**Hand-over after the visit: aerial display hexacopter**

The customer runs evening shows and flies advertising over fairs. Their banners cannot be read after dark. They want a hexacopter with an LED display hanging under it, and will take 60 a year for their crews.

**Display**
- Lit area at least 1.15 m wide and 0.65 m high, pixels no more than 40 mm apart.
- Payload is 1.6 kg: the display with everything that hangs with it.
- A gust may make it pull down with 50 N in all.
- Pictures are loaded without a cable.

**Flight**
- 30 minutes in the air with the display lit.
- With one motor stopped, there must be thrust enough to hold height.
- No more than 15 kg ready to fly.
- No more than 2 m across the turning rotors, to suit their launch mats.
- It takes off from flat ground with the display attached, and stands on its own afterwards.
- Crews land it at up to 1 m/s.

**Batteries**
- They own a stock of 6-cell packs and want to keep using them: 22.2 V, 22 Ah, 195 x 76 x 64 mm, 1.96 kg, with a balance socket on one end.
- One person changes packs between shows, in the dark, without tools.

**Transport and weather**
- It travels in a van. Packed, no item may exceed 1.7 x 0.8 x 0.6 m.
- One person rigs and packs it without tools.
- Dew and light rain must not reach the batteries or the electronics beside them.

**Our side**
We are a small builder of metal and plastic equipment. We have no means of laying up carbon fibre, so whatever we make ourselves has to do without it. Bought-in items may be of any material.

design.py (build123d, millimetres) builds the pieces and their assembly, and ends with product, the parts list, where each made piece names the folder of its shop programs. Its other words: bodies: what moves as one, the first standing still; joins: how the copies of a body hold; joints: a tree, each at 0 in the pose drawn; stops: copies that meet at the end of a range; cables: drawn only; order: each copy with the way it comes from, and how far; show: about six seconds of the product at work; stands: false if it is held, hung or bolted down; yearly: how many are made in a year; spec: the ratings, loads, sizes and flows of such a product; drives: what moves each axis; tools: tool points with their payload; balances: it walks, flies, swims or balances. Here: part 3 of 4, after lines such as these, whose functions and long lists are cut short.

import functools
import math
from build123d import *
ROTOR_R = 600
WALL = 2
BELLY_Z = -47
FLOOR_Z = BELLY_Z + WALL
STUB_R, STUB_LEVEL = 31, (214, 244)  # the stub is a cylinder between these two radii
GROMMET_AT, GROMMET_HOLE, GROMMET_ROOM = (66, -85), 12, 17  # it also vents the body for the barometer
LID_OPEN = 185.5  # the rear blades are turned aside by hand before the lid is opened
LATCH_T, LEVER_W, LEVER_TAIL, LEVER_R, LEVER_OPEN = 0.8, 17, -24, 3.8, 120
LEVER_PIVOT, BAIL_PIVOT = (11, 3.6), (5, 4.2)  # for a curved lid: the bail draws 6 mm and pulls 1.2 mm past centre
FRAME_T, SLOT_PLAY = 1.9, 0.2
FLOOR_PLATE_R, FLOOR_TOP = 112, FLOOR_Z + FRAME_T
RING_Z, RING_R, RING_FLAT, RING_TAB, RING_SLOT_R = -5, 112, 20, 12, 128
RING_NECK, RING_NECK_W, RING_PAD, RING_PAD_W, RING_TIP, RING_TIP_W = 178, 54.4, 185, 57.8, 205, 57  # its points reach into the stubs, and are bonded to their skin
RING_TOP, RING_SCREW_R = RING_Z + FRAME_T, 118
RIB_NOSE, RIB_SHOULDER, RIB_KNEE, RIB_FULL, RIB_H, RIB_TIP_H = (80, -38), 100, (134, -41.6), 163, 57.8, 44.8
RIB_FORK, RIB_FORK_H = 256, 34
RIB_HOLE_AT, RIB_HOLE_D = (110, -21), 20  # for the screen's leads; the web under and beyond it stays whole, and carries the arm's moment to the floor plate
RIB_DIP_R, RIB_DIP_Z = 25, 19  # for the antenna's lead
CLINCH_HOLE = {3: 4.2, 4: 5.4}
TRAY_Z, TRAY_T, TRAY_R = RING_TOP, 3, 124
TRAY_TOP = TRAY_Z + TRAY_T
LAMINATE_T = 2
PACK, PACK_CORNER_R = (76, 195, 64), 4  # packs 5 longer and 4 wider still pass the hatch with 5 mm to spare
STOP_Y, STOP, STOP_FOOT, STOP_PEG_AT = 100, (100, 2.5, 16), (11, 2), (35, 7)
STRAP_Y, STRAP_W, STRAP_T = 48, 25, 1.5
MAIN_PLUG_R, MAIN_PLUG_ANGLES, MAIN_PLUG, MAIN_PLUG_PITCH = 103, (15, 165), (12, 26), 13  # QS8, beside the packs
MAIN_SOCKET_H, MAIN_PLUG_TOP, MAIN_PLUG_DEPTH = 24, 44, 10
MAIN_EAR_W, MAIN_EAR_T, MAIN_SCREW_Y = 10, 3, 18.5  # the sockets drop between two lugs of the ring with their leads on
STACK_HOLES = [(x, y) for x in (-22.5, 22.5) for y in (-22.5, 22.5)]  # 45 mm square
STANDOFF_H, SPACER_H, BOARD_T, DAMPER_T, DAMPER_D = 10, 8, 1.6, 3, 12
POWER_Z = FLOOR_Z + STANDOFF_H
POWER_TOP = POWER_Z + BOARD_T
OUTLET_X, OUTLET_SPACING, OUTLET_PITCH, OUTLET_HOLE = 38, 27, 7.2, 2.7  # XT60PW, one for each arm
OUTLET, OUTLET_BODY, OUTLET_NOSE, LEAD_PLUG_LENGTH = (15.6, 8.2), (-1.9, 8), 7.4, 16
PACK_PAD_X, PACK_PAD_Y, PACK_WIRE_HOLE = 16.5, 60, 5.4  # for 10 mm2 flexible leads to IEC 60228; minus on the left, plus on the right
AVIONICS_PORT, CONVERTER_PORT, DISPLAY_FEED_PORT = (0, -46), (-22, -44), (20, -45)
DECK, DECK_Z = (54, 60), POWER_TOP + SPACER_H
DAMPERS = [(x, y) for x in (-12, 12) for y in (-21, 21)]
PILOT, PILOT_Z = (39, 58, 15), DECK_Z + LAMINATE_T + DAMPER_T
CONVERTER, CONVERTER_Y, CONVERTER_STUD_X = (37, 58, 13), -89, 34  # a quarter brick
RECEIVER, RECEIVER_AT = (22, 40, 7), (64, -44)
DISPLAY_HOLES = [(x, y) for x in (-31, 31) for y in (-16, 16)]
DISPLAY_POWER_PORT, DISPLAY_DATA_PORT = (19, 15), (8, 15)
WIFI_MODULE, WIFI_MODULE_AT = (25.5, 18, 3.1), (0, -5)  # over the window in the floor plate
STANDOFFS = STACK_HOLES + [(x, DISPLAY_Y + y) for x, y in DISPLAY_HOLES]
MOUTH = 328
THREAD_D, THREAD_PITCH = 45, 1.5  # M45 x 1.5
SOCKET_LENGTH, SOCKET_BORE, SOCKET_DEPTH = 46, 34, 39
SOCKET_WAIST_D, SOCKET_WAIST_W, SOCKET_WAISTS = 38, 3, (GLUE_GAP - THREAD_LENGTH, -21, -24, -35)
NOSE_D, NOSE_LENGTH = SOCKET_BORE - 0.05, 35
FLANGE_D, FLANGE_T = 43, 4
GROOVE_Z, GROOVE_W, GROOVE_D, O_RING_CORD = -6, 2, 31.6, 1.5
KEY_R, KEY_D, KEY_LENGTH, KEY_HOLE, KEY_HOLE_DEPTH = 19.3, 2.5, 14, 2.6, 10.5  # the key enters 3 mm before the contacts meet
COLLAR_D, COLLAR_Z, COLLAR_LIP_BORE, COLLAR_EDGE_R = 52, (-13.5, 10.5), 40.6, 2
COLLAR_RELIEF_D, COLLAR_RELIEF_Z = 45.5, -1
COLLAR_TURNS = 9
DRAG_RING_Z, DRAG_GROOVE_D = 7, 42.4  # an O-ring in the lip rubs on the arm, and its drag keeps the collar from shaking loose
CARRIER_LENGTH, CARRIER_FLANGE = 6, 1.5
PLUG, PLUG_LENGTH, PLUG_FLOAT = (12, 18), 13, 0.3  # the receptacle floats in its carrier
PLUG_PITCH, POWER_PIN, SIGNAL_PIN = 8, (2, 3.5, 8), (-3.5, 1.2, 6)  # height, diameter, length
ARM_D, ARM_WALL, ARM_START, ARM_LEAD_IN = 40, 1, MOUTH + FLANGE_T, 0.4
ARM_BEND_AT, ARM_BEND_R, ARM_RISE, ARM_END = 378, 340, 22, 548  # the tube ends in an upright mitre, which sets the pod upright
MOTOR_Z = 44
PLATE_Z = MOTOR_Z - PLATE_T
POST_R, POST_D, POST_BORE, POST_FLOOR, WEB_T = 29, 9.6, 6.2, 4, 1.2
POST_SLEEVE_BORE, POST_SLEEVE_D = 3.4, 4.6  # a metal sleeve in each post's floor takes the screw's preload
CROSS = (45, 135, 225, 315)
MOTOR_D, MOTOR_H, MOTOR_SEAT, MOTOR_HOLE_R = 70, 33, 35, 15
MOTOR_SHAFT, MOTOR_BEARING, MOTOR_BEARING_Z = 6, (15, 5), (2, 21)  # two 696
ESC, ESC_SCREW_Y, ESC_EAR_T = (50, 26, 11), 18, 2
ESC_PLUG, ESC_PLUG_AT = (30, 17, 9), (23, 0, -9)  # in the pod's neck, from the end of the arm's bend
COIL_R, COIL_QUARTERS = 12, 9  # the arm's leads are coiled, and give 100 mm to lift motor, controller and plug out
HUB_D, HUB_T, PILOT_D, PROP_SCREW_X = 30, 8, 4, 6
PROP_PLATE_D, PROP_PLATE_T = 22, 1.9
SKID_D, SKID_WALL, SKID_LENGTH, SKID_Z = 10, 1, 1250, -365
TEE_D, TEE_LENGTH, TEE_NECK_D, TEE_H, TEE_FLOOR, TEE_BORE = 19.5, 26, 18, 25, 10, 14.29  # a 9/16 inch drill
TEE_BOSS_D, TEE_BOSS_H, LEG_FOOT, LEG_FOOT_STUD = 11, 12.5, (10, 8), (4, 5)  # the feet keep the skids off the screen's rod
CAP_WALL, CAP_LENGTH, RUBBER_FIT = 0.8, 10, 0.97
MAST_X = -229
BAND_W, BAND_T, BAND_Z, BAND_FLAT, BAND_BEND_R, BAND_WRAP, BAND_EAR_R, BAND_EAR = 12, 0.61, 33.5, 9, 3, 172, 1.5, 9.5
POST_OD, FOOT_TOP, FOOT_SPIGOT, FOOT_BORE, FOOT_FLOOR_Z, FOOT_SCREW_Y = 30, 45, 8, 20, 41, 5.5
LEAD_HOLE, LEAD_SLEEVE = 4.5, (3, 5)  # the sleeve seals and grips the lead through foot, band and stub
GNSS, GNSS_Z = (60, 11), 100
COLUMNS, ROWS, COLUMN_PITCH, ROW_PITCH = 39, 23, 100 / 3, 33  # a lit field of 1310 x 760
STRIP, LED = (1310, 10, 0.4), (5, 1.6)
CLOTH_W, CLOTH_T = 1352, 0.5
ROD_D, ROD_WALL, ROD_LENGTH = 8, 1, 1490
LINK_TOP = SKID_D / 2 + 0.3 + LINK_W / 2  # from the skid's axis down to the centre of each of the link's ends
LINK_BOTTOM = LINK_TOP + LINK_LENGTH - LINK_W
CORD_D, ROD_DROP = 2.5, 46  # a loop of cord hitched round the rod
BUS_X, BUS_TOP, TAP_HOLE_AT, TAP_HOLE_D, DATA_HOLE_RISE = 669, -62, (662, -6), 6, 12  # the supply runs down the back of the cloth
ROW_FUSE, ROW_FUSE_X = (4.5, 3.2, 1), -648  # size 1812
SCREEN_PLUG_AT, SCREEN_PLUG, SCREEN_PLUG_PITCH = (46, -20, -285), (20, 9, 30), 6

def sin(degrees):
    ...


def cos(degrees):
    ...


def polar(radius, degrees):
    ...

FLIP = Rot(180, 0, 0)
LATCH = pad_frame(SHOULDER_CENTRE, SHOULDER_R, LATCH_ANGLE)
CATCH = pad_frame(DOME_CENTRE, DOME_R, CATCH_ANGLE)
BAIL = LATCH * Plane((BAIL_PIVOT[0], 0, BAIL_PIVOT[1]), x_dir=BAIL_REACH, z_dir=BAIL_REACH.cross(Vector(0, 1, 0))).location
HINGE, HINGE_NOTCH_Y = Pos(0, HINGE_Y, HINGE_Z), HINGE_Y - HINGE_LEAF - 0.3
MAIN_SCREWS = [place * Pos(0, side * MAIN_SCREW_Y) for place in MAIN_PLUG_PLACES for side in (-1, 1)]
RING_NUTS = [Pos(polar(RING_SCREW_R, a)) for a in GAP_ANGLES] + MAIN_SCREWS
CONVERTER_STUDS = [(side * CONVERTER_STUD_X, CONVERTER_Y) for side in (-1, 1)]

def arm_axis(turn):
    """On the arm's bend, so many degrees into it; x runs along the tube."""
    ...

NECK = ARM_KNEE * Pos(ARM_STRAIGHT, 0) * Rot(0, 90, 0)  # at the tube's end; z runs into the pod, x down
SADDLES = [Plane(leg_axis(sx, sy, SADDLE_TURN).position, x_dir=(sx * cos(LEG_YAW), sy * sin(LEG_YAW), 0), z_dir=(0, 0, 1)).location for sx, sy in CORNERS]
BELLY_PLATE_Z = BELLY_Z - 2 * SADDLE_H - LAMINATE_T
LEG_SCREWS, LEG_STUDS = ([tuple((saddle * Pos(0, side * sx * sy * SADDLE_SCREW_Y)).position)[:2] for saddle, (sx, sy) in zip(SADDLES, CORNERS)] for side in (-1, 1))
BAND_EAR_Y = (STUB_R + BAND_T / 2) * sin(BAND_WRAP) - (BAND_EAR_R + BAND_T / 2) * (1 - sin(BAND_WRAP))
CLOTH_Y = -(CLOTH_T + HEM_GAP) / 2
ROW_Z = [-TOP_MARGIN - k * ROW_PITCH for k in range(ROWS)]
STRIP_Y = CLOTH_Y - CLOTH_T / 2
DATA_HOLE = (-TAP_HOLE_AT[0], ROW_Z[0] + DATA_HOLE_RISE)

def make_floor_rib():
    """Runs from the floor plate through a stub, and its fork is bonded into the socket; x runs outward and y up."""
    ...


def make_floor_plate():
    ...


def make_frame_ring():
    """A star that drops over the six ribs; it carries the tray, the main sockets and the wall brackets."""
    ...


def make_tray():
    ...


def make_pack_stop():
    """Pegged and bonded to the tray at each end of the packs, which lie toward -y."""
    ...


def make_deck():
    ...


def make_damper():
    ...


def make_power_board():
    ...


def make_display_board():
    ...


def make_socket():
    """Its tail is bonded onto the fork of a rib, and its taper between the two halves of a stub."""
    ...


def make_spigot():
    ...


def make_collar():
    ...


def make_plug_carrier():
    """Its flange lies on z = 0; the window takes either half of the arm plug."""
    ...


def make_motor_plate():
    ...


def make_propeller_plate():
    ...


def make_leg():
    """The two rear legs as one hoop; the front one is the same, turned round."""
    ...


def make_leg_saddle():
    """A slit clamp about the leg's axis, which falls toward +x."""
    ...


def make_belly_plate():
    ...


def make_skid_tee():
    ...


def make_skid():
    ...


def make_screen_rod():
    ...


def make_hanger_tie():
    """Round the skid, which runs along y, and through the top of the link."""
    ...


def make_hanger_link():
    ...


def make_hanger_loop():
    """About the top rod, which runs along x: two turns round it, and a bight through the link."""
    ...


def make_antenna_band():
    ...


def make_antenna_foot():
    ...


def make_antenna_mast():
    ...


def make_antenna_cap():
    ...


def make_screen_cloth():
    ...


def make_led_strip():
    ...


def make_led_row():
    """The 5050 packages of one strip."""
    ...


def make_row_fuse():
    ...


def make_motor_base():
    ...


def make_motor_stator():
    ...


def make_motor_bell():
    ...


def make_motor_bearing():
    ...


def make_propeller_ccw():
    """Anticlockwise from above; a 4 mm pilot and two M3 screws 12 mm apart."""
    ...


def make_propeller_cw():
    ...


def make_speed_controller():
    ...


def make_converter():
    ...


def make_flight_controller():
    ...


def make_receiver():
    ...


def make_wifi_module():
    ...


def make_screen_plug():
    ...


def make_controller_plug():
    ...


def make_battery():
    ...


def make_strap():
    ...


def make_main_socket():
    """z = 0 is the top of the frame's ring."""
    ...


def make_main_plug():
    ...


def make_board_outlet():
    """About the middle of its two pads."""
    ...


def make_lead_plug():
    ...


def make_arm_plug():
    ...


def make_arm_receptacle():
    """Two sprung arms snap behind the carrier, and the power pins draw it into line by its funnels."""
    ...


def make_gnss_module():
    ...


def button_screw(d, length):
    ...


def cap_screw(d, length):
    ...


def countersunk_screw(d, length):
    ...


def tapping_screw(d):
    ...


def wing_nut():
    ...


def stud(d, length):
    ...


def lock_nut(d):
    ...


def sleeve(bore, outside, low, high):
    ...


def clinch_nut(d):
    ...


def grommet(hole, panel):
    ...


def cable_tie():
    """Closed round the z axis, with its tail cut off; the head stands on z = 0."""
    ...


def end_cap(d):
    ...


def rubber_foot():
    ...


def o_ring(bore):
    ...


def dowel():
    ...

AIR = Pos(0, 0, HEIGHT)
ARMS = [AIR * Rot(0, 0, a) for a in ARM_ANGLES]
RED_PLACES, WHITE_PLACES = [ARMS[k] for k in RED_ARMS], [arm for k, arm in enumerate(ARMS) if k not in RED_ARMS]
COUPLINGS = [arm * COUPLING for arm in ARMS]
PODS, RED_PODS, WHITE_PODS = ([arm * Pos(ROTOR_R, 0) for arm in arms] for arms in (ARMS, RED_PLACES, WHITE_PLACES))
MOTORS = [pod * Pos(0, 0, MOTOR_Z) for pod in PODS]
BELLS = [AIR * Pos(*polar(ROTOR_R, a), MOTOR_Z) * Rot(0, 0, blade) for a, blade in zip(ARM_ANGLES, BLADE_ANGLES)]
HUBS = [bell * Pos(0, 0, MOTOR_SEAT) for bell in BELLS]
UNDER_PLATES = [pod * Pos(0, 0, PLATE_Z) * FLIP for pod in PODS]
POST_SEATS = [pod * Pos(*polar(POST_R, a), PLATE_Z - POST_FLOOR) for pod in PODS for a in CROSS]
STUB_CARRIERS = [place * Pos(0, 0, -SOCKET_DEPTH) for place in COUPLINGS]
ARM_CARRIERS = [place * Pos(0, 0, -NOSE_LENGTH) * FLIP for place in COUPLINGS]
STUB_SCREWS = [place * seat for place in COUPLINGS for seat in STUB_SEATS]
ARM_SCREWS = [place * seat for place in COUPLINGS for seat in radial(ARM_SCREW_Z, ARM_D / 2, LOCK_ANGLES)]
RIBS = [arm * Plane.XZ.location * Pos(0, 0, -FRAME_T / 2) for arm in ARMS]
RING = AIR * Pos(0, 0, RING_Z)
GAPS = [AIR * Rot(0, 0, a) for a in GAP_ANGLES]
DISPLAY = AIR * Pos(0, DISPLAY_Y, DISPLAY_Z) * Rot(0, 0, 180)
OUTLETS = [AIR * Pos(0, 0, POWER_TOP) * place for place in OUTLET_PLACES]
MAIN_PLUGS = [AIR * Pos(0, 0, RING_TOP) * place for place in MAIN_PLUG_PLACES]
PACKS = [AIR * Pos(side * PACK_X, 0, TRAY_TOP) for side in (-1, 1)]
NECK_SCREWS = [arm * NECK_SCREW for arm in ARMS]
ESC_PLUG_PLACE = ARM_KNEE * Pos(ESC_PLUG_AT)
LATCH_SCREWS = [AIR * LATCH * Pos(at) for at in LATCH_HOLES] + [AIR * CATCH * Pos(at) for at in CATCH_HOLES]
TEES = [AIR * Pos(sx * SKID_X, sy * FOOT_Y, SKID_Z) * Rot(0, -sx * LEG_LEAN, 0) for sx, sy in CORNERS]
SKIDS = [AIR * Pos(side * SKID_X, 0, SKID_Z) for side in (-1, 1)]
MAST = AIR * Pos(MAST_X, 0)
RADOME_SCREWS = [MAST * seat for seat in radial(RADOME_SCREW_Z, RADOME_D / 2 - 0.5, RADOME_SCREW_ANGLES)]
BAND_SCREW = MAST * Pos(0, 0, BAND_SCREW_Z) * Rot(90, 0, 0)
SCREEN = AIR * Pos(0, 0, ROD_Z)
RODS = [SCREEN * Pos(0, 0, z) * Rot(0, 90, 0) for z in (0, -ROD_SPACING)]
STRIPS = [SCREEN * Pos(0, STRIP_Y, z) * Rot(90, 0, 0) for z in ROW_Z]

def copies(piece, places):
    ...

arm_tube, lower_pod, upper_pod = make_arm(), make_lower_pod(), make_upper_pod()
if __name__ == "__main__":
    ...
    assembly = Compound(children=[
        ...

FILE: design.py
        AIR * Pos(0, 0, FLOOR_Z) * make_floor_plate(),  # Floor plate-1
        *copies(clinch_nut(4), [AIR * Pos(x, y, FLOOR_TOP) for x, y in LEG_SCREWS]),  # Leg nut
        *copies(stud(4, 35), [AIR * Pos(x, y, FLOOR_TOP) * FLIP for x, y in LEG_STUDS]),  # Leg stud
        *copies(sleeve(3, CLINCH_HOLE[3], 0, STANDOFF_H), [AIR * Pos(x, y, FLOOR_Z) for x, y in STANDOFFS]),  # Standoff
        *copies(stud(3, 10), [AIR * Pos(x, y, FLOOR_Z) for x, y in CONVERTER_STUDS]),  # Converter stud
        AIR * Pos(*GROMMET_AT, BELLY_Z) * grommet(GROMMET_HOLE, WALL),  # Grommet-1
        AIR * Pos(*GROMMET_AT, FLOOR_Z + 3) * cable_tie(),  # Lead tie-1
        AIR * Pos(0, 0, POWER_Z) * make_power_board(),  # Power board-1
        *copies(make_board_outlet(), OUTLETS),  # Board outlet
        *copies(make_lead_plug(), OUTLETS),  # Lead plug
        *copies(sleeve(3.2, 6, 0, SPACER_H), [AIR * Pos(x, y, POWER_TOP) for x, y in STACK_HOLES]),  # Spacer
        AIR * Pos(0, 0, DECK_Z) * make_deck(),  # Deck-1
        *copies(button_screw(3, 16), [AIR * Pos(x, y, DECK_Z + LAMINATE_T) for x, y in STACK_HOLES]),  # Stack screw
        *copies(make_damper(), [AIR * Pos(x, y, DECK_Z + LAMINATE_T) for x, y in DAMPERS]),  # Damper
        AIR * Pos(0, 0, PILOT_Z) * make_flight_controller(),  # Flight controller-1
        AIR * Pos(*RECEIVER_AT, FLOOR_TOP) * make_receiver(),  # Receiver-1
        AIR * Pos(0, CONVERTER_Y, FLOOR_TOP) * Rot(0, 0, 90) * make_converter(),  # Converter-1
        *copies(lock_nut(3), [AIR * Pos(x, y, FLOOR_TOP + ESC_EAR_T) for x, y in CONVERTER_STUDS]),  # Converter nut
        DISPLAY * make_display_board(),  # Display board-1
        DISPLAY * Pos(*WIFI_MODULE_AT, BOARD_T) * make_wifi_module(),  # Wi-Fi module-1
        *copies(button_screw(3, 6), [DISPLAY * Pos(x, y, BOARD_T) for x, y in DISPLAY_HOLES]),  # Board screw
        *copies(make_floor_rib(), RIBS),  # Floor rib
        RIBS[0] * Pos(RIB_HOLE_AT) * grommet(RIB_HOLE_D, FRAME_T),  # Rib grommet-1
        RING * make_frame_ring(),  # Frame ring-1
        *copies(clinch_nut(3), [RING * place * FLIP for place in RING_NUTS]),  # Ring nut
        AIR * Pos(0, 0, TRAY_Z) * make_tray(),  # Tray-1
        *copies(cap_screw(3, 8), [gap * Pos(RING_SCREW_R, 0, TRAY_TOP) for gap in GAPS]),  # Tray screw
        *copies(make_pack_stop(), [AIR * Rot(0, 0, turn) * Pos(0, STOP_Y, TRAY_TOP) for turn in (0, 180)]),  # Pack stop
        *copies(make_battery(), PACKS),  # Battery
        *copies(make_strap(), [AIR * Pos(0, side * STRAP_Y, TRAY_TOP) for side in (-1, 1)]),  # Battery strap
        *copies(make_main_socket(), MAIN_PLUGS),  # Main socket
        *copies(button_screw(3, 8), [RING * place * Pos(0, 0, FRAME_T + MAIN_EAR_T) for place in MAIN_SCREWS]),  # Socket screw
        *copies(make_main_plug(), MAIN_PLUGS),  # Main plug
        *copies(make_socket(), COUPLINGS),  # Socket
        *copies(make_spigot(), COUPLINGS),  # Spigot
        *copies(make_collar(), COUPLINGS),  # Collar
        *copies(o_ring(GROOVE_D), [place * Pos(0, 0, GROOVE_Z) for place in COUPLINGS]),  # O-ring
        *copies(o_ring(ARM_D), [place * Pos(0, 0, DRAG_RING_Z) for place in COUPLINGS]),  # Drag ring
        *copies(dowel(), [place * Pos(KEY_R, 0, FLANGE_T - KEY_LENGTH) for place in COUPLINGS]),  # Key pin
        *copies(make_plug_carrier(), STUB_CARRIERS + ARM_CARRIERS),  # Plug carrier
        *copies(make_arm_receptacle(), STUB_CARRIERS),  # Arm receptacle
        *copies(make_arm_plug(), ARM_CARRIERS),  # Arm plug
        *copies(button_screw(2.5, 6), STUB_SCREWS),  # Stub screw
        *copies(button_screw(2.5, 5), ARM_SCREWS),  # Arm screw
        *copies(arm_tube, RED_PLACES),  # Red arm
        *copies(arm_tube, WHITE_PLACES),  # White arm
        *copies(lower_pod, RED_PODS),  # Red lower pod
        *copies(upper_pod, RED_PODS),  # Red upper pod
        *copies(lower_pod, WHITE_PODS),  # White lower pod
        *copies(upper_pod, WHITE_PODS),  # White upper pod
        *copies(tapping_screw(2.9), NECK_SCREWS),  # Neck screw
        *copies(make_controller_plug(), [arm * ESC_PLUG_PLACE for arm in ARMS]),  # Controller plug

        *copies(make_motor_plate(), [pod * Pos(0, 0, PLATE_Z) for pod in PODS]),  # Motor plate
        *copies(sleeve(POST_SLEEVE_BORE, POST_SLEEVE_D, 0, POST_FLOOR), POST_SEATS),  # Post sleeve
        *copies(cap_screw(3, 8), [seat * FLIP for seat in POST_SEATS]),  # Pod screw
        *copies(make_motor_base(), MOTORS),  # Motor base
        *copies(make_motor_stator(), MOTORS),  # Motor stator
        *copies(make_motor_bearing(), [motor * Pos(0, 0, z) for motor in MOTORS for z in MOTOR_BEARING_Z]),  # Motor bearing
        *copies(make_motor_bell(), BELLS),  # Motor bell
        *copies(countersunk_screw(3, 10), [place * Pos(polar(MOTOR_HOLE_R, a)) for place in UNDER_PLATES for a in CROSS]),  # Motor screw
        *copies(make_speed_controller(), UNDER_PLATES),  # Speed controller
        *copies(button_screw(3, 6), [place * Pos(0, side * ESC_SCREW_Y, ESC_EAR_T) for place in UNDER_PLATES for side in (-1, 1)]),  # Controller screw
        *copies(make_propeller_cw(), HUBS[0::2]),  # Propeller CW
        *copies(make_propeller_ccw(), HUBS[1::2]),  # Propeller CCW
        *copies(make_propeller_plate(), [hub * Pos(0, 0, HUB_T) for hub in HUBS]),  # Propeller plate
        *copies(button_screw(3, 14), [hub * Pos(side * PROP_SCREW_X, 0, HUB_T + PROP_PLATE_T) for hub in HUBS for side in (-1, 1)]),  # Propeller screw
        *copies(make_leg(), [AIR * Rot(0, 0, 180), AIR]),  # Leg
        *copies(make_leg_saddle(), [AIR * saddle for saddle in SADDLES]),  # Leg saddle
        AIR * Pos(0, 0, BELLY_PLATE_Z) * make_belly_plate(),  # Belly plate-1
        *copies(button_screw(4, 30), [AIR * Pos(x, y, BELLY_PLATE_Z) * FLIP for x, y in LEG_SCREWS]),  # Leg screw
        *copies(wing_nut(), [AIR * Pos(x, y, BELLY_PLATE_Z) * FLIP for x, y in LEG_STUDS]),  # Wing nut
        *copies(make_skid_tee(), TEES),  # Skid tee
        *copies(sleeve(RUBBER_FIT * SKID_D, TEE_BORE / RUBBER_FIT, -TEE_LENGTH / 2, TEE_LENGTH / 2), [tee * Rot(90, 0, 0) for tee in TEES]),  # Tee bush
        *copies(rubber_foot(), [tee * Pos(0, 0, -TEE_BOSS_H) for tee in TEES]),  # Leg foot
        *copies(make_skid(), [skid * Rot(90, 0, 0) for skid in SKIDS]),  # Skid
        *copies(end_cap(SKID_D), [skid * Rot(turn, 0, 0) * Pos(0, 0, SKID_LENGTH / 2) for skid in SKIDS for turn in (90, -90)]),  # Skid cap
        *copies(make_hanger_tie(), SKIDS),  # Hanger tie
        *copies(make_hanger_link(), [skid * Pos(0, 0, -(LINK_TOP + LINK_BOTTOM) / 2) for skid in SKIDS]),  # Hanger link
        *copies(make_hanger_loop(), [skid * Pos(0, 0, -ROD_DROP) for skid in SKIDS]),  # Hanger loop
        MAST * make_antenna_band(),  # Antenna band-1
        BAND_SCREW * Pos(0, 0, BAND_EAR_Y + BAND_T / 2) * button_screw(4, 12),  # Band screw-1
        BAND_SCREW * FLIP * Pos(0, 0, BAND_EAR_Y + BAND_T / 2) * lock_nut(4),  # Band nut-1
        MAST * make_antenna_foot(),  # Antenna foot-1
        *copies(button_screw(2.5, 6), [MAST * Pos(0, side * FOOT_SCREW_Y, BAND_Z) * FLIP for side in (-1, 1)]),  # Foot screw
        MAST * sleeve(*LEAD_SLEEVE, STUB_R - WALL - 2, FOOT_FLOOR_Z + 2),  # Lead sleeve-1
        MAST * make_antenna_mast(),  # Antenna mast-1
        MAST * Pos(0, 0, GNSS_Z) * make_gnss_module(),  # GNSS module-1
        MAST * make_antenna_cap(),  # Antenna cap-1
        *copies(tapping_screw(2.2), RADOME_SCREWS),  # Cap screw
        SCREEN * make_screen_cloth(),  # Screen cloth-1
        *copies(make_screen_rod(), RODS),  # Screen rod
        *copies(end_cap(ROD_D), [rod * turn * Pos(0, 0, ROD_LENGTH / 2) for rod in RODS for turn in (FLIP, Rot(0, 0, 0))]),  # Rod cap
        *copies(make_led_strip(), STRIPS),  # LED strip
        *copies(make_led_row(), STRIPS),  # LED row
        *copies(make_row_fuse(), [strip * Pos(ROW_FUSE_X, 0, STRIP[2]) for strip in STRIPS]),  # Row fuse
        AIR * Pos(SCREEN_PLUG_AT) * make_screen_plug(),  # Screen plug-1
    ])


# ================================================================ harness
# Rails:
#   44.4 V, 140 A at full throttle and 35 A in hover: two 6S 22 Ah packs, each through its anti-spark main plug (the isolator); a link joins the two sockets in series, and 10 mm2 leads go on to the power board.
#   5 V, 2 A: the power board's regulator, behind a 2 A fuse, for flight controller, receiver and GNSS module.
#   12 V, 20 A: the converter, behind the power board's 7.5 A blade fuse, for the screen, which takes 13.5 A when all white; its minus is the packs' minus.
#   5 V, 0.5 A: a second regulator behind the same fuse, for the display board alone, whose Wi-Fi module takes 0.4 A at most.
#   Packs and motor feeds have no fuse, as in any multirotor: one that opened would stop rotors in flight.
# Each rotor: power board > XT60 > 2.5 mm2 pair > arm plug > coiled pair > controller plug > speed controller (40 A) > three phase leads > motor. No brake or encoder.
#   Its throttle lead runs from the flight controller through the last two plugs. Full throttle on 44.4 V gives 5100 rpm, 53 N and 1.4 N m at 20 A (23 A on fresh packs); hover takes 3200 rpm and 21 N.
# Sensors: gyroscopes, accelerometers and barometer in the flight controller; GNSS and compass by the mast lead; volts and amps by the avionics lead.
# Stop: the transmitter's kill switch, through the receiver, whose two aerials hang under the belly, makes the flight controller stop all six motors; pulling a main plug cuts everything.
# Screen: plus, minus and data leave the belly and pass the screen plug. A 2.5 mm2 bus runs down the back of each edge, plus on the left; each row taps both, through its own fuse, and data goes from row to row.
# Throttle, avionics, receiver, mast, converter, display and data leads have several cores, and the screen's leads are stitched to the cloth
RED, BLACK, WHITE, YELLOW = "red rubber", "black rubber", "white rubber", "yellow rubber"
UP, DOWN, OUT, IN, AFT, FORE = (0, 0, 1), (0, 0, -1), (1, 0, 0), (-1, 0, 0), (0, 1, 0), (0, -1, 0)


def on(body, place, *stations):
    """Stations (x, y, z, direction) given in a place's own coordinates."""
    return [(body, [round(v, 2) for v in (place * Pos(x, y, z)).position], [round(v, 3) for v in ((place * Pos(way)).position - place.position).normalized()]) for x, y, z, way in stations]


def cable(d, finish, *runs):
    return {"d": d, "finish": finish, "through": [station for run in runs for station in run]}


def stub_cables(arm, angle, outlet):
    """From the power board and the flight controller, along the rib and under the ring, to the arm's receptacle."""
    rear, start = MOUTH - SOCKET_DEPTH + CARRIER_FLANGE - PLUG_LENGTH, (arm.inverse() * outlet).position
    beside = round(start.Y / max(abs(start.Y), 1))  # the side of the rib on which the outlet lies, or 0 if it is in line
    leads = []
    for side, finish in ((1, RED), (-1, BLACK)):
        y = beside * 8 + side * 2.5 if beside else side * 5
        way_out = [(104, y + beside * 16, -28, (1, -0.4 * beside, 0))] if beside else [(100, y, -27, (1, 0, 0.1))]
        leads.append(cable(3.6, finish, on("frame", outlet, (OUTLET_BODY[1] + LEAD_PLUG_LENGTH, side * OUTLET_PITCH / 2, OUTLET[1] / 2, OUT)),
                           on("frame", arm, *way_out, (RIB_FULL, y, -18, (1, 0, 0.15)), (RING_TIP, y, -12, (1, 0, 0.15)), (RIB_FORK - 6, y, 1, (1, 0, 0.15)), (rear, side * PLUG_PITCH / 2, POWER_PIN[0], OUT))))
    edge, side = min(PILOT[0] / 2 / abs(cos(angle)), PILOT[1] / 2 / max(abs(sin(angle)), 0.01)), -beside or -round(cos(angle))
    leads.append(cable(1.8, WHITE, on("frame", arm, (edge, 0, PILOT_Z + 8, OUT), (RIB_NOSE[0], side * 9, -13, OUT), (RING_TIP, side * 10, -12, OUT), (RIB_FORK - 6, side * 7, -6, (1, 0, 0.1)), (rear, 0, SIGNAL_PIN[0], OUT))))
    return leads


def arm_cables(arm):
    """From the arm's plug in a coil to the controller plug, on to the speed controller, and from there to the motor."""
    front, esc_z = MOUTH - NOSE_LENGTH - CARRIER_FLANGE + PLUG_LENGTH, PLATE_Z - 8
    step = ARM_RISE / (COIL_QUARTERS + 2)
    lead_on = 4 * ARM_BEND_R * math.radians(step) / (2 * math.pi * COIL_R)
    leads = []
    for d, finish, y, z, phase in ((3.6, RED, PLUG_PITCH / 2, POWER_PIN[0], 60), (3.6, BLACK, -PLUG_PITCH / 2, POWER_PIN[0], 180), (1.8, WHITE, 0, SIGNAL_PIN[0], 300)):
        turns = [(k * step, phase + 90 * k) for k in range(COIL_QUARTERS)]
        coil = [station for turn, a in turns for station in on("frame", arm * arm_axis(turn), (0, *polar(COIL_R, a), (lead_on, -sin(a), cos(a))))]
        pin_z = ESC_PLUG[2] / 2 + z / 2
        leads.append(cable(d, finish, on("frame", arm, (front, y, z, OUT), (MOUTH + 12, y, z, OUT)), coil, on("frame", arm * ESC_PLUG_PLACE, (-ESC_PLUG[0] / 2, y, pin_z, OUT))))
        leads.append(cable(d, finish, on("frame", arm * ESC_PLUG_PLACE, (ESC_PLUG[0] / 2, y, pin_z, OUT)), on("frame", arm, (ROTOR_R - ESC[0] / 2, y, esc_z + z / 2 + 3, (1, 0, -0.25)))))
    for y, finish in ((-4, RED), (0, YELLOW), (4, BLACK)):
        reach, top = math.sqrt(30**2 - y * y), MOTOR_Z + 3.5
        leads.append(cable(3.2, finish, on("frame", arm, (ROTOR_R + ESC[0] / 2, y, esc_z - 1, OUT), (ROTOR_R + 38.5, y, (esc_z + top) / 2, UP), (ROTOR_R + reach, y, top, IN))))
    return leads


def supply_cables():
    leads, pitch, level, link = [], MAIN_PLUG_PITCH / 2, POWER_TOP + 3, []
    for sx, plug, pack, finishes in zip((1, -1), MAIN_PLUGS, PACKS[::-1], ((RED, BLACK), (BLACK, RED))):
        for side, finish in zip((1, -1), finishes):  # the rear pole of each plug goes on to the board, the front one to the link
            leads.append(cable(6, finish, on("frame", pack, (sx * (14 + 6 * side), 92, PACK[2], (0, -1, 0.6)), (sx * (17 + 6 * side), 62, PACK[2] + 7, (sx * 0.3, -1, 0)), (sx * 42, 33 + 7 * side, PACK[2] + 5, (sx, -0.6, -0.3))),
                               on("frame", plug, (0, sx * side * pitch, MAIN_PLUG_TOP, DOWN))))
        leads.append(cable(6, finishes[0], on("frame", plug, (0, sx * pitch, -FRAME_T, DOWN)),
                           on("frame", AIR, (sx * 81, 42, -24, (-sx, 0.5, 0)), (sx * 40, PACK_PAD_Y - 1, level + 1, (-sx, 0.15, -0.1)), (sx * PACK_PAD_X, PACK_PAD_Y, level, (-sx, 0, 0)))))
        link += [on("frame", plug, (0, -sx * pitch, -FRAME_T, (0, 0, -sx))), on("frame", AIR, (sx * 83, 26, -23.5, (-1, sx * 0.3, 0))), on("frame", AIR, (sx * 36, 36, -18.5, IN))][::sx]
    (x, y), side_y = CONVERTER_PORT, CONVERTER_Y + CONVERTER[0] / 2
    return [*leads, cable(6, BLACK, *link),
            cable(3, BLACK, on("frame", AIR, (x, y, POWER_TOP + 11, UP), (x, y - 10, POWER_TOP + 21, FORE), (x, side_y - 4, FLOOR_TOP + CONVERTER[2], (0, -0.5, -1))))]


def avionics_cables():
    (x, y), z, (rx, ry), (gx, gy) = AVIONICS_PORT, PILOT_Z + 5, RECEIVER_AT, GROMMET_AT
    aerials = [cable(1.2, WHITE, on("frame", AIR, (rx + dx, ry - RECEIVER[1] / 2, FLOOR_TOP + 4, FORE), (gx + dx, gy + 9, FLOOR_Z + 14, FORE), (gx + dx, gy + 2.9, FLOOR_Z + 7, DOWN), (gx + dx, gy + 2.9, BELLY_Z - 3, DOWN),
                                    (46, gy + 3, -62 - 2 * dx, (-1, 0, -0.7)), (30, gy + 4, -80 - 2 * dx, (-1, 0, -1)), (*tip, (-1, 0, -1)))) for dx, tip in ((-0.7, (10, gy + 5, -97)), (0.7, (-9, gy + 7, -119)))]
    return [
        cable(2.2, BLACK, on("frame", AIR, (x, y, POWER_TOP + 1, FORE), (x, y - 11, POWER_TOP + 10, UP), (x, y, z, AFT), (x, -PILOT[1] / 2, z, AFT))),
        cable(1.8, BLACK, on("frame", AIR, (rx + 6, ry + RECEIVER[1] / 2, FLOOR_TOP + 4, AFT), (rx + 4, -14, -28, (-0.3, 0, 1)), (rx - 12, -16, z - 4, IN), (PILOT[0] / 2, -16, z, IN))),
        cable(3, BLACK, on("frame", AIR, (MAST_X, 0, GNSS_Z, DOWN), (MAST_X, 0, STUB_R - 2, DOWN), (MAST_X + 1, -5, RIB_DIP_Z, (0.1, -0.8, -1)), (MAST_X + 7, -14, 2, (0.5, -0.2, -1)), (-RING_TIP + 4, -16, -13, OUT),
                           (-RING_R, -16, -13, OUT), (-PILOT[0] / 2, -16, z + 3, OUT))),
        *aerials,
    ]


def screen_cables():
    (gx, gy), (px, py, pz), (feed_x, feed_y) = GROMMET_AT, SCREEN_PLUG_AT, DISPLAY_FEED_PORT
    face, back, end, (hole_x, hole_dz), (rib_r, rib_z) = STRIP_Y - STRIP[2] - 0.8, STRIP_Y + CLOTH_T + 1.9, STRIP[0] / 2, TAP_HOLE_AT, RIB_HOLE_AT

    def hanging(dx, dy, k):
        return on("frame", AIR, (gx + dx, gy + dy, FLOOR_Z + 7, DOWN), (gx + dx, gy + dy, BELLY_Z - 4, DOWN), (gx - 12 + 5 * k, gy + 12, -130, (-0.1, 0.25, -1)), (px + SCREEN_PLUG_PITCH * k, py, pz + SCREEN_PLUG[2], DOWN))

    def feed(k, side, z):
        x = px + SCREEN_PLUG_PITCH * k
        return on("frame", AIR, (x, py, pz, DOWN)) + on("screen", SCREEN, (x, 14, 0, DOWN), (px + side * 60, back + 1, z, (side, 0, 0)), (side * (end - 30), back, z, (side, 0, 0)))

    leads = []
    for k, finish in ((-1, RED), (1, BLACK)):
        leads.append(cable(3.6, finish, on("frame", AIR, (CONVERTER[1] / 2, CONVERTER_Y - 12 - 2 * k, FLOOR_TOP + 9, (1, 0, 0.2))), on("frame", ARMS[0], (rib_r - 2 + 2 * k, 0, rib_z - 4, AFT)), hanging(1.9 * k, 0, k)))
        leads.append(cable(3.6, BLACK, feed(k, k, BUS_TOP), on("screen", SCREEN, (k * BUS_X, back, ROW_Z[0], DOWN), (k * BUS_X, back, ROW_Z[-1] - 20, DOWN))))
        for z in ROW_Z:
            leads.append(cable(1.5, BLACK, on("screen", SCREEN, (k * BUS_X, back, z - 20, UP), (k * hole_x, CLOTH_Y, z + hole_dz, (-k * 0.7, -0.6, 1)), (k * (end - 5), face, z, (-k, 0, 0)))))
    leads.append(cable(2.4, BLACK, on("frame", AIR, (feed_x, feed_y, POWER_TOP + 7, UP), (feed_x + 12, feed_y + 9, -10, (0.7, 1, 0)), (38, 0, -9, AFT), (20, 50, -11, (-1, 0.7, 0))),
                       on("frame", DISPLAY, (DISPLAY_POWER_PORT[0] - 12, DISPLAY_POWER_PORT[1] + 6, 22, (1, -0.5, -0.2)), (*DISPLAY_POWER_PORT, BOARD_T + 7, DOWN))))
    leads.append(cable(1.8, WHITE, on("frame", DISPLAY, (*DISPLAY_DATA_PORT, BOARD_T + 6, UP), (DISPLAY_DATA_PORT[0] - 12, DISPLAY_DATA_PORT[1] + 4, 19, (-1, 0.4, 0.2))),
                       on("frame", AIR, (30, 50, -11, (1, -1, 0)), (43, 0, -9, FORE), (62, -55, -16, (0.3, -1, -0.2)), (gx + 1, gy + 7, -24, (0, -1, -0.4))), hanging(0, -2.7, 0)))
    leads.append(cable(1.8, BLACK, feed(0, -1, BUS_TOP - 5), on("screen", SCREEN, (DATA_HOLE[0], CLOTH_Y, DATA_HOLE[1], (-0.2, -0.6, -1)), (-end + 3, face, ROW_Z[0] + 3, OUT))))
    for k, (upper, lower) in enumerate(zip(ROW_Z, ROW_Z[1:])):
        side = -1 if k % 2 else 1
        leads.append(cable(1.4, BLACK, on("screen", SCREEN, (side * (end - 3), face, upper - 3.5, (side, 0, -0.5)), (side * (end + 3), face, (upper + lower) / 2, DOWN), (side * (end - 3), face, lower + 3.5, (-side, 0, -0.5)))))
    return leads


# ================================================================ product
def names(piece, first, last=None):
    return [f"{piece}-{k}" for k in range(first, (last or first) + 1)]


def of_arm(piece, k, count=1):
    return names(piece, k * count + 1, (k + 1) * count)


def point(place):
    return [round(v, 3) for v in place.position]


def way(place, direction=UP):
    return [round(v, 5) for v in (place * Pos(direction)).position - place.position]


def put(copies_, direction=None, travel=30):
    step = {"put": [copies_] if isinstance(copies_, str) else copies_}
    return step | {"from": list(direction), "travel": travel} if direction else step


def each(piece, places, first=1, travel=12):
    """One step for each screw or insert, along its own axis."""
    return [put(f"{piece}-{first + k}", way(place), travel) for k, place in enumerate(places)]


def tapped(d, pitch, start, end, male=False):
    return {"male": male, "d": d, "pitch": pitch, "from": list(start), "to": list(end)}


def made(folder, material, finish, **more):
    return {"folder": folder, "material": material, "finish": finish, **more}


def bought(name, material, finish, grams, **more):
    return {"bought": name, "material": material, "finish": finish, "grams": grams, **more}


ARM_TUBES, LOWER_PODS, UPPER_PODS = ([f"Red {piece}-1", *names(f"White {piece}", 1, 4), f"Red {piece}-2"] for piece in ("arm", "lower pod", "upper pod"))
PROPELLERS = [f"Propeller {'CCW' if k % 2 else 'CW'}-{k // 2 + 1}" for k in range(len(ARMS))]
SHELLS = LOWER_SHELL, UPPER_SHELL = "Lower shell-1", "Upper shell-1"
MOTOR_NAME = "brushless outrunner motor 6215, 130 KV, 44.4 V, 25 A, 1100 W"
LATCH_NAME, HINGE_NAME = "toggle latch 54 x 24, wire bail, stainless, 300 N", "brass butt hinge 30 x 33 with a headed, grooved pin, drilled to suit"
STRIP_NAME = "LED strip WS2815, 12 V, 39 LEDs at 30 a metre, 7 W"
ALU, PAINT_WHITE, PAINT_RED, BLACK_ANODISED, CARBON_BLACK = "aluminium 6061-T6", "#efe9dc paint", "#d8101e paint", "black anodised", "#1c1c1f plastic"

PIECES = {
    "Lower shell": made("lower_shell", "ABS", PAINT_WHITE),
    "Upper shell": made("upper_shell", "ABS", PAINT_WHITE),
    "Seam lap": made("seam_lap", "ABS", "white plastic"),
    "Lid": made("lid", "ABS", PAINT_WHITE),
    "Lid ring": made("lid_ring", "PA12", "white plastic"),
    "Hinge block": made("hinge_block", "PA12", "white plastic"),
    "Latch block": made("latch_block", "PA12", "white plastic"),
    "Rim bush": made("rim_bush", "brass C360", "brass"),
    "Floor rib": made("floor_rib", "aluminium 5083", "black paint"),
    "Gasket": made("gasket", "foam", "black foam"),
    "Wall bracket": made("wall_bracket", "PA12", CARBON_BLACK),
    "Floor plate": made("floor_plate", "aluminium 5083", "black paint"),
    "Frame ring": made("frame_ring", "aluminium 5083", "black paint"),
    "Tray": made("tray", "phenolic laminate", CARBON_BLACK),
    "Pack stop": made("pack_stop", "PA12", "black plastic"),
    "Deck": made("deck", "phenolic laminate", CARBON_BLACK),
    "Damper": made("damper", "foam", "grey foam"),
    "Power board": made("power_board", "FR4", "black"),
    "Display board": made("display_board", "FR4", "green"),
    "Socket": made("socket", ALU, BLACK_ANODISED, threads=[tapped(THREAD_D, THREAD_PITCH, (0, 0, 0), (0, 0, SOCKET_WAISTS[0]), male=True)]),
    "Spigot": made("spigot", ALU, BLACK_ANODISED),
    "Collar": made("collar", ALU, BLACK_ANODISED, threads=[tapped(THREAD_D, THREAD_PITCH, (0, 0, COLLAR_Z[0]), (0, 0, COLLAR_RELIEF_Z))]),
    "Plug carrier": made("plug_carrier", "PA12", "black plastic"),
    "Red arm": made("arm", ALU, PAINT_RED),
    "White arm": made("arm", ALU, PAINT_WHITE),
    "Red lower pod": made("lower_pod", "PC-ABS", PAINT_RED),
    "Red upper pod": made("upper_pod", "PC-ABS", PAINT_RED),
    "White lower pod": made("lower_pod", "PC-ABS", PAINT_WHITE),
    "White upper pod": made("upper_pod", "PC-ABS", PAINT_WHITE),
    "Motor plate": made("motor_plate", ALU, BLACK_ANODISED),
    "Propeller plate": made("propeller_plate", ALU, BLACK_ANODISED),
    "Leg": made("leg", "aluminium 7075-T6", BLACK_ANODISED),
    "Leg saddle": made("leg_saddle", "PA12", "black plastic"),
    "Belly plate": made("belly_plate", "phenolic laminate", CARBON_BLACK),
    "Skid tee": made("skid_tee", "aluminium A356", "polished aluminium"),
    "Skid": made("skid", "aluminium 7075-T6", BLACK_ANODISED),
    "Antenna band": made("antenna_band", "stainless steel 304", "stainless steel", flexible=True),
    "Antenna foot": made("antenna_foot", ALU, "aluminium"),
    "Antenna mast": made("antenna_mast", "PA12", PAINT_WHITE),
    "Antenna cap": made("antenna_cap", "PA12", PAINT_WHITE),
    "Screen cloth": made("screen_cloth", "fabric", "#17151b fabric"),
    "Screen rod": made("screen_rod", "aluminium 7075-T6", BLACK_ANODISED),
    "Motor base": bought(MOTOR_NAME, "aluminium 7075", "aluminium", 42, threads=[tapped(3, 0.5, (*polar(MOTOR_HOLE_R, a), 0), (*polar(MOTOR_HOLE_R, a), 6)) for a in CROSS]),
    "Motor stator": bought(MOTOR_NAME, "copper on silicon steel", "copper", 140),
    "Motor bearing": bought(MOTOR_NAME, "bearing steel", "steel", 4),
    "Motor bell": bought(MOTOR_NAME, "aluminium and steel", "#c9c2b4 anodised", 95, threads=[tapped(3, 0.5, (side * PROP_SCREW_X, 0, MOTOR_SEAT), (side * PROP_SCREW_X, 0, MOTOR_SEAT - 5.5)) for side in (-1, 1)]),
    "Propeller CW": bought("carbon propeller 21 x 7 inch, clockwise", "carbon fibre", "#46434a plastic", 58),
    "Propeller CCW": bought("carbon propeller 21 x 7 inch, anticlockwise", "carbon fibre", "#46434a plastic", 58),
    "Speed controller": bought("brushless speed controller 40 A, 44.4 V, aluminium case", "aluminium", BLACK_ANODISED, 34),
    "Arm receptacle": bought("floating snap-in arm connector receptacle, 2 x 30 A and 2 signal contacts", "PA6", "yellow plastic", 5),
    "Arm plug": bought("arm connector plug, 2 x 30 A and 2 signal contacts", "PA6", "yellow plastic", 5),
    "Controller plug": bought("keyed in-line plug pair, 2 x 30 A and 2 signal contacts", "PA6", "black plastic", 8),
    "Board outlet": bought("XT60PW board socket, 60 A", "PA6", "yellow plastic", 3.5),
    "Lead plug": bought("XT60 plug, 60 A", "PA6", "yellow plastic", 3.5),
    "Battery": bought("semi-solid lithium battery pack 6S 22.2 V 22 Ah 10C, with balance socket", "lithium polymer", "#2b3038 plastic", 1960),
    "Battery strap": bought("hook-and-loop battery strap 25 x 600", "webbing", "black fabric", 14, flexible=True),
    "Main socket": bought("QS8 flanged socket, 150 A", "PA6 and brass", "black plastic", 22),
    "Main plug": bought("QS8-S anti-spark plug, 150 A", "PA6 and brass", "black plastic", 20),
    "Flight controller": bought("flight controller module with gyroscopes, accelerometers and barometer, 5 V 2.5 W", "aluminium", "dark grey anodised", 46),
    "Receiver": bought("radio control receiver module 2.4 GHz with two wire aerials, 5 V 0.3 W", "ABS", "black plastic", 9),
    "GNSS module": bought("GNSS receiver and compass module, 5 V 0.5 W", "FR4", "green", 30),
    "Wi-Fi module": bought("Wi-Fi module 2.4 GHz with processor, memory and printed aerial, 25.5 x 18, 3.3 V 0.4 A", "FR4", "black", 3),
    "Converter": bought("DC-DC converter module, 36 to 60 V in, 12 V 20 A out, non-isolated, aluminium case", "aluminium", "aluminium", 85),
    "Screen plug": bought("in-line plug pair MR60, 3 poles, 30 A", "PA6", "black plastic", 10),
    "LED strip": bought(STRIP_NAME, "polyimide and copper", "#211d24 plastic", 29, flexible=True),
    "LED row": bought(STRIP_NAME, "PPA and silicone", "white plastic", 4),
    "Row fuse": bought("resettable fuse 1812, 1.1 A, 24 V", "polymer and nickel", "black plastic", 0.04),
    "Hinge fixed leaf": bought(HINGE_NAME, "brass", "brass", 8),
    "Hinge pin": bought(HINGE_NAME, "brass", "brass", 0.9),
    "Hinge moving leaf": bought(HINGE_NAME, "brass", "brass", 7),
    "Latch base": bought(LATCH_NAME, "stainless steel", "stainless steel", 3.2),
    "Latch lever": bought(LATCH_NAME, "stainless steel", "stainless steel", 7),
    "Latch bail": bought(LATCH_NAME, "stainless steel", "stainless steel", 1.9),
    "Latch catch": bought("catch plate for toggle latch 54, stainless, 400 N", "stainless steel", "stainless steel", 2.2),
    "Grommet": bought("rubber grommet for a 12 mm hole, 12 x 8, 2 mm panel", "rubber", "black rubber", 0.95, flexible=True),
    "Rib grommet": bought("rubber grommet for a 20 mm hole, 20 x 16, 2 mm panel", "rubber", "black rubber", 1.2, flexible=True),
    "Lead tie": bought("cable tie 2.5 x 100, nylon, 80 N", "PA6", "black plastic", 0.2, flexible=True),
    "Spacer": bought("aluminium round spacer M3 x 8, plain, outside 6", "aluminium", "aluminium", 0.45),
    "Post sleeve": bought("knurled heat-set compression limiter M3 x 4, bore 3.4, outside 4.6, aluminium", "aluminium", "aluminium", 0.08),
    "Skid cap": bought("soft end cap for 10 mm tube", "rubber", "black rubber", 0.6, flexible=True),
    "Tee bush": bought("rubber sleeve for a 10 mm tube, 15 outside, 26 long", "rubber EPDM", "black rubber", 2.8, flexible=True),
    "Leg foot": bought("rubber foot 10 x 8 with an M4 x 5 stud", "rubber and steel", "black rubber", 1.5, threads=[tapped(LEG_FOOT_STUD[0], 0.7, (0, 0, 0), (0, 0, LEG_FOOT_STUD[1]), male=True)]),
    "Hanger tie": bought("cable tie 3.6 x 140, nylon, 180 N", "PA6", "black plastic", 0.4, flexible=True),
    "Hanger link": bought("oval quick link with a screwed sleeve, 30 x 13, wire 3, stainless, 600 N", "stainless steel", "stainless steel", 4.8),
    "Hanger loop": bought("braided polyester cord 2.5 mm, 900 N", "polyester", "black fabric", 0.6, flexible=True),
    "Lead sleeve": bought("neoprene cable sleeve 3 x 5", "rubber CR", "black rubber", 0.25, flexible=True),
    "Rod cap": bought("soft end cap for 8 mm tube", "rubber", "black rubber", 0.4, flexible=True),
    **{name: {"bought": size, "finish": "blackened steel"} for name, size in {
        "Stub screw": "ISO7380 M2.5x6", "Arm screw": "ISO7380 M2.5x5", "Propeller screw": "ISO7380 M3x14", "Cap screw": "TAPPING 2.2x6.5", "Neck screw": "TAPPING 2.9x6.5", "Tray screw": "ISO4762 M3x8",
        "Leg screw": "ISO7380 M4x30"}.items()},
    **{name: {"bought": size} for name, size in {
        "Hinge insert": "INSERT M2.5x3", "Latch insert": "INSERT M2.5x4", "Hinge clip": "DIN6799 1.5",
        "Hinge screw": "ISO10642 M2.5x5", "Latch screw": "ISO7380 M2.5x6", "Board screw": "ISO7380 M3x6", "Socket screw": "ISO7380 M3x8", "Foot screw": "ISO7380 M2.5x6",
        "Leg nut": "CLINCH M4", "Ring nut": "CLINCH M3", "Standoff": "STANDOFF M3x10", "Converter stud": "STUD M3x10", "Leg stud": "STUD M4x35", "Wing nut": "DIN315 M4",
        "Stack screw": "ISO7380 M3x16", "Pod screw": "ISO4762 M3x8", "Motor screw": "ISO10642 M3x10", "Controller screw": "ISO7380 M3x6",
        "Band screw": "ISO7380 M4x12", "Band nut": "ISO10511 M4", "Converter nut": "ISO10511 M3",
        "O-ring": "ORING 31x1.5", "Drag ring": "ORING 40x1.5", "Key pin": "ISO2338 2.5x14"}.items()},
}

BODIES = {
    "frame": [LOWER_SHELL],
    "lid": ["Lid-1", "Lid ring-1", "Hinge moving leaf-1", "Latch catch-1", *[name for piece in ("Hinge insert", "Hinge screw", "Latch insert", "Latch screw") for name in names(piece, 3, 4)]],
    "latch lever": ["Latch lever-1"],
    "latch bail": ["Latch bail-1"],
    **{f"rotor {k + 1}": [f"Motor bell-{k + 1}", PROPELLERS[k], f"Propeller plate-{k + 1}", *of_arm("Propeller screw", k, 2)] for k in range(len(ARMS))},
    **{f"collar {k + 1}": [f"Collar-{k + 1}", f"Drag ring-{k + 1}"] for k in range(len(ARMS))},
    "hangers": names("Hanger link", 1, 2),
    "screen": ["Screen cloth-1", *names("Screen rod", 1, 2), *names("Rod cap", 1, 4), *names("Hanger loop", 1, 2), *names("LED strip", 1, ROWS), *names("LED row", 1, ROWS), *names("Row fuse", 1, ROWS)],
}

# Pod, stub, latch and leg screws have a dry nylon locking patch, and the pod screws are tightened to 0.6 N m
# The other screws that go into metal without a lock nut are set with a threadlocker that is safe on plastics
# The frame is stitch welded by TIG in a jig, and bonded into the body with a gap-filling, elastic adhesive
# Each rib's foot is welded along both sides, with 5183 filler; its fork is bonded into the socket with toughened epoxy
# Body and arms are painted after bonding, with their seams filled
JOINS = [
    *[[rib, plate, "weld"] for rib in names("Floor rib", 1, 6) for plate in ("Floor plate-1", "Frame ring-1")],
    [*SHELLS, "glue"], ["Gasket-1", UPPER_SHELL, "glue"], ["Rim bush-1", UPPER_SHELL, "glue"], ["Grommet-1", LOWER_SHELL, "snap"], ["Rib grommet-1", "Floor rib-1", "snap"],
    ["Floor plate-1", LOWER_SHELL, "glue"],
    ["Hinge block-1", UPPER_SHELL, "glue"], ["Latch block-1", UPPER_SHELL, "glue"], ["Lid ring-1", "Lid-1", "glue"],
    *[[name, seat, "press"] for fitting in ("Hinge", "Latch") for name, seat in zip(names(f"{fitting} insert", 1, 4), [f"{fitting} block-1"] * 2 + ["Lid ring-1"] * 2)],
    *[[name, shell, "glue"] for piece in ("Floor rib", "Wall bracket", "Seam lap", "Socket") for name in names(piece, 1, 6) for shell in SHELLS],
    *[[name, "Frame ring-1", "glue"] for name in [LOWER_SHELL, *names("Wall bracket", 1, 6)]],
    *[[name, "Floor plate-1", "press"] for name in names("Leg nut", 1, 4) + names("Leg stud", 1, 4) + names("Standoff", 1, 8) + names("Converter stud", 1, 2)],
    *[[name, "Frame ring-1", "press"] for name in names("Ring nut", 1, len(RING_NUTS))],
    *[[name, pod, "press"] for k, pod in enumerate(LOWER_PODS) for name in of_arm("Post sleeve", k, 4)],
    *[[damper, other, "glue"] for damper in names("Damper", 1, 4) for other in ("Deck-1", "Flight controller-1")],
    ["Receiver-1", "Floor plate-1", "glue"], ["Wi-Fi module-1", "Display board-1", "solder"], ["GNSS module-1", "Antenna mast-1", "glue"], ["Antenna mast-1", "Antenna foot-1", "glue"], ["Antenna band-1", UPPER_SHELL, "clamp"],
    ["Lead sleeve-1", "Antenna foot-1", "press"], ["Lead sleeve-1", UPPER_SHELL, "press"],
    *[join for k in (1, 2) for join in ([f"Main plug-{k}", f"Main socket-{k}", "press"], [f"Pack stop-{k}", "Tray-1", "glue"], [f"Battery strap-{k}", "Tray-1", "tie"],
                                        [f"Battery strap-{k}", "Battery-1", "tie"], [f"Battery strap-{k}", "Battery-2", "tie"],
                                        [f"Hanger tie-{k}", f"Skid-{k}", "tie"], [f"Hanger loop-{k}", "Screen rod-1", "tie"], [f"Screen rod-{k}", "Screen cloth-1", "glue"])],
    *[join for k in range(1, len(ARMS) + 1) for join in (
        [f"Socket-{k}", f"Floor rib-{k}", "glue"], [f"Spigot-{k}", ARM_TUBES[k - 1], "glue"],
        [LOWER_PODS[k - 1], UPPER_PODS[k - 1], "glue"], [LOWER_PODS[k - 1], ARM_TUBES[k - 1], "glue"], [UPPER_PODS[k - 1], ARM_TUBES[k - 1], "glue"],
        [f"Key pin-{k}", f"Spigot-{k}", "press"], [f"Plug carrier-{k}", f"Socket-{k}", "glue"],
        [f"Plug carrier-{k + 6}", f"Spigot-{k}", "glue"], [f"Arm receptacle-{k}", f"Plug carrier-{k}", "snap"], [f"Arm plug-{k}", f"Plug carrier-{k + 6}", "glue"],
        [f"Board outlet-{k}", "Power board-1", "solder"], [f"Lead plug-{k}", f"Board outlet-{k}", "press"])],
    *[join for k, hoop in enumerate(names("Leg", 1, 2) * 2, 1) for join in (
        [hoop, f"Skid tee-{k}", "glue"], [hoop, f"Leg saddle-{k}", "clamp"], [f"Tee bush-{k}", f"Skid tee-{k}", "press"], [f"Tee bush-{k}", f"Skid-{(k + 1) // 2}", "press"],
        [f"Skid cap-{k}", f"Skid-{(k + 1) // 2}", "press"], [f"Rod cap-{k}", f"Screen rod-{(k + 1) // 2}", "press"])],
    *[join for k in range(1, ROWS + 1) for join in ([f"LED strip-{k}", "Screen cloth-1", "glue"], [f"LED row-{k}", f"LED strip-{k}", "solder"], [f"Row fuse-{k}", f"LED strip-{k}", "solder"])],
]

JOINTS = [
    *[{"name": f"rotor {k + 1}", "type": "hinge", "on": "frame", "moves": f"rotor {k + 1}", "at": point(motor), "axis": UP} for k, motor in enumerate(MOTORS)],
    *[{"name": f"collar {k + 1}", "type": "screw", "on": "frame", "moves": f"collar {k + 1}", "at": point(place), "axis": way(place), "pitch": THREAD_PITCH, "range": [0, 360 * COLLAR_TURNS], "comes_out": True}
      for k, place in enumerate(COUPLINGS)],
    {"name": "latch lever", "type": "hinge", "on": "frame", "moves": "latch lever", "at": point(AIR * LATCH * Pos(LEVER_PIVOT[0], 0, LEVER_PIVOT[1])), "axis": way(LATCH, AFT), "range": [0, LEVER_OPEN],
     "after": {"latch bail": LEVER_OPEN}, "holds_by": ["Latch bail-1", "Latch catch-1"]},
    {"name": "latch bail", "type": "hinge", "on": "latch lever", "moves": "latch bail", "at": point(AIR * BAIL), "axis": way(LATCH, FORE), "slack": True},
    {"name": "lid", "type": "hinge", "on": "frame", "moves": "lid", "at": point(AIR * HINGE), "axis": IN, "range": [0, LID_OPEN], "after": {"latch lever": 60, "latch bail": 140}, "holds_by": "hand"},
    # the links swing in their ties and the loops in the links; they also give sideways, as the legs spread
    {"name": "hangers", "type": "hinge", "on": "frame", "moves": "hangers", "at": point(SKIDS[0] * Pos(0, 0, -LINK_TOP)), "axis": OUT, "slack": True},
    {"name": "screen", "type": "hinge", "on": "hangers", "moves": "screen", "at": point(SKIDS[0] * Pos(0, 0, -LINK_BOTTOM)), "axis": OUT, "slack": True},
]


def hoop_steps(k):
    steps = [put(f"Leg-{k}"), {"put": [f"Leg saddle-{k}", f"Leg saddle-{k + 2}"], "along": f"Leg-{k}"}]
    for c in (k, k + 2):
        down = way(TEES[c - 1], DOWN)
        steps += [put(f"Skid tee-{c}", down, 25), put(f"Tee bush-{c}", AFT, 30), put(f"Leg foot-{c}", down, 10)]
    return {"group": f"hoop {k}", "steps": steps}


def arm_steps(k):
    n, out, inward, slope = k + 1, way(COUPLINGS[k]), way(COUPLINGS[k], DOWN), way(ARMS[k] * NECK)
    return [
        {"group": f"motor {n}", "steps": [
            put([f"Motor base-{n}", f"Motor stator-{n}", f"Motor bell-{n}", *of_arm("Motor bearing", k, 2)]), put(f"Motor plate-{n}", DOWN), put(of_arm("Motor screw", k, 4), DOWN, 14),
            put(f"Speed controller-{n}", DOWN), put(of_arm("Controller screw", k, 2), DOWN, 20)]},
        {"group": f"collar {n}", "steps": [put(f"Collar-{n}"), put(f"Drag ring-{n}", out, 8)]},
        {"group": f"pod {n}", "steps": [put(LOWER_PODS[k]), put(of_arm("Post sleeve", k, 4), UP, 20), put(UPPER_PODS[k], UP, 10)]},
        {"group": f"shell {n}", "steps": [put(ARM_TUBES[k]), put(f"Controller plug-{n}", slope, 50), put(f"@pod {n}", slope, 40), put(f"Neck screw-{n}", way(NECK_SCREWS[k]), 12)]},
        {"group": f"arm {n}", "steps": [
            put(f"Spigot-{n}"), put(f"Key pin-{n}", inward, 45), {"put": [f"O-ring-{n}"], "from": inward, "travel": 35}, put(f"Plug carrier-{n + 6}", inward, 12), put(f"Arm plug-{n}", inward, 18),
            put(f"@collar {n}", out, 60), put(f"@shell {n}", out, 45), *each("Arm screw", ARM_SCREWS[4 * k:4 * k + 4], 4 * k + 1),
            put(f"@motor {n}", UP, 60), put(of_arm("Pod screw", k, 4), DOWN, 45)]},
        put(f"@arm {n}", out, 55),
    ]


ORDER = [
    {"group": "weldment", "steps": [put("Floor plate-1"), put(names("Floor rib", 1, 6), UP, 10), put("Frame ring-1", UP, 40)]},
    {"group": "frame", "steps": [
        put("@weldment"), put(names("Leg nut", 1, 4), UP, 10), put(names("Leg stud", 1, 4), UP, 40), put(names("Standoff", 1, 8) + names("Converter stud", 1, 2), DOWN, 15),
        *[{"put": [f"Ring nut-{k}"], "path": [[0, 0, -10], point(place)]} for k, place in enumerate(RING_NUTS, 1)], put("Rib grommet-1", way(RIBS[0], DOWN), 12),
        *[put(f"Wall bracket-{k}", way(gap, OUT), 40) for k, gap in enumerate(GAPS, 1)],
        *[put(f"{piece}-{k}", way(place), travel) for k, place in enumerate(COUPLINGS, 1) for piece, travel in (("Socket", 25), ("Plug carrier", 50), ("Arm receptacle", 55))]]},
    put(LOWER_SHELL), put("Grommet-1", DOWN, 10), put("@frame", UP, 90), put(names("Seam lap", 1, 6), UP, 45),
    {"group": "hinge block", "steps": [put("Hinge block-1"), put(names("Hinge insert", 1, 2), UP, 10)]},
    {"group": "latch block", "steps": [put("Latch block-1"), put(names("Latch insert", 1, 2), way(LATCH), 10)]},
    {"group": "upper shell", "steps": [put(UPPER_SHELL), put("@hinge block", DOWN, 55), put("@latch block", way(LATCH, DOWN), 20), put("Rim bush-1", UP, 10)]},
    put("@upper shell", UP, 60), *each("Stub screw", STUB_SCREWS),
    put("Converter-1", UP, 110), put(names("Converter nut", 1, 2), UP, 110), put("Receiver-1", UP, 110),
    # the main sockets come with the power board, to which their leads are soldered on the bench
    {"group": "power board", "steps": [put("Power board-1"), put(names("Board outlet", 1, 6), UP, 10)]}, put("@power board", UP, 110), put(names("Main socket", 1, 2), UP, 70), put(names("Socket screw", 1, 4), UP, 70),
    *[put(f"Lead plug-{k}", way(outlet, OUT), 9) for k, outlet in enumerate(OUTLETS, 1)],
    put(names("Spacer", 1, 4), UP), put("Deck-1", UP), put(names("Stack screw", 1, 4), UP), put(names("Damper", 1, 4), UP), put("Flight controller-1", UP),
    {"group": "display board", "steps": [put("Display board-1"), put("Wi-Fi module-1", UP, 10)]}, put("@display board", UP, 110), put(names("Board screw", 1, 4), UP, 110), {"put": ["Lead tie-1"], "in_place": "tied"},
    {"group": "tray", "steps": [put("Tray-1"), put(names("Pack stop", 1, 2), UP, 10)]}, put("@tray", UP, 80), put(names("Tray screw", 1, 6), UP, 80),
    hoop_steps(1), put("@hoop 1", DOWN, 40), hoop_steps(2), put("@hoop 2", DOWN, 40),
    put("Belly plate-1", DOWN), put(names("Leg screw", 1, 4), DOWN, 40), put(names("Wing nut", 1, 4), DOWN, 15),
    put(names("Skid", 1, 2), AFT, SKID_LENGTH), put(["Skid cap-1", "Skid cap-3"], FORE, 15), put(["Skid cap-2", "Skid cap-4"], AFT, 15),
    {"group": "antenna foot", "steps": [put("Antenna foot-1"), put("Antenna band-1", DOWN, 10), put(names("Foot screw", 1, 2), DOWN, 10)]},
    put("@antenna foot", IN, 125), put("Band screw-1", FORE, 20), put("Band nut-1", AFT, 15), put("Lead sleeve-1", UP, 30),
    put("Antenna mast-1", UP, 15), put("GNSS module-1", UP), put("Antenna cap-1", UP), *each("Cap screw", RADOME_SCREWS),
    *[step for k in range(len(ARMS)) for step in arm_steps(k)],
    # the straps are threaded through the tray before it goes in, and only closed here
    put("Battery-1", UP, 70), put("Battery-2", UP, 70), {"put": names("Battery strap", 1, 2), "in_place": "threaded"}, put(names("Main plug", 1, 2), UP, 70),
    put("Gasket-1", UP, 10),
    {"group": "lid", "steps": [
        put("Lid ring-1"), put(names("Hinge insert", 3, 4), DOWN, 10), put(names("Latch insert", 3, 4), way(CATCH), 10), put("Lid-1", UP, 20),
        put("Hinge moving leaf-1", DOWN, 10), put(names("Hinge screw", 3, 4), DOWN, 10), put("Latch catch-1", way(CATCH), 10), *each("Latch screw", LATCH_SCREWS[2:], 3)]},
    put("Hinge fixed leaf-1", UP, 10), put(names("Hinge screw", 1, 2), UP, 10), put("@lid", UP, 80), put("Hinge pin-1", OUT, 35), put("Hinge clip-1", UP, 6),
    {"put": ["Latch base-1", "Latch lever-1", "Latch bail-1"], "path": [way(LATCH, (2.5, 0, 0)), way(LATCH, (0, 0, 15))]},
    # the lever is swung up while its two screws go in
    {**put(names("Latch screw", 1, 2), way(LATCH), 12), "aside": {name: way(LATCH, (40, 0, 20)) for name in ("Latch lever-1", "Latch bail-1")}},
    *[step for k in range(len(ARMS)) for step in (put(PROPELLERS[k], UP, 20), put(f"Propeller plate-{k + 1}", UP, 10), put(of_arm("Propeller screw", k, 2), UP, 20))],
    *[{"group": f"row {k}", "steps": [put([f"LED strip-{k}", f"LED row-{k}"]), put(f"Row fuse-{k}", FORE, 10)]} for k in range(1, ROWS + 1)],
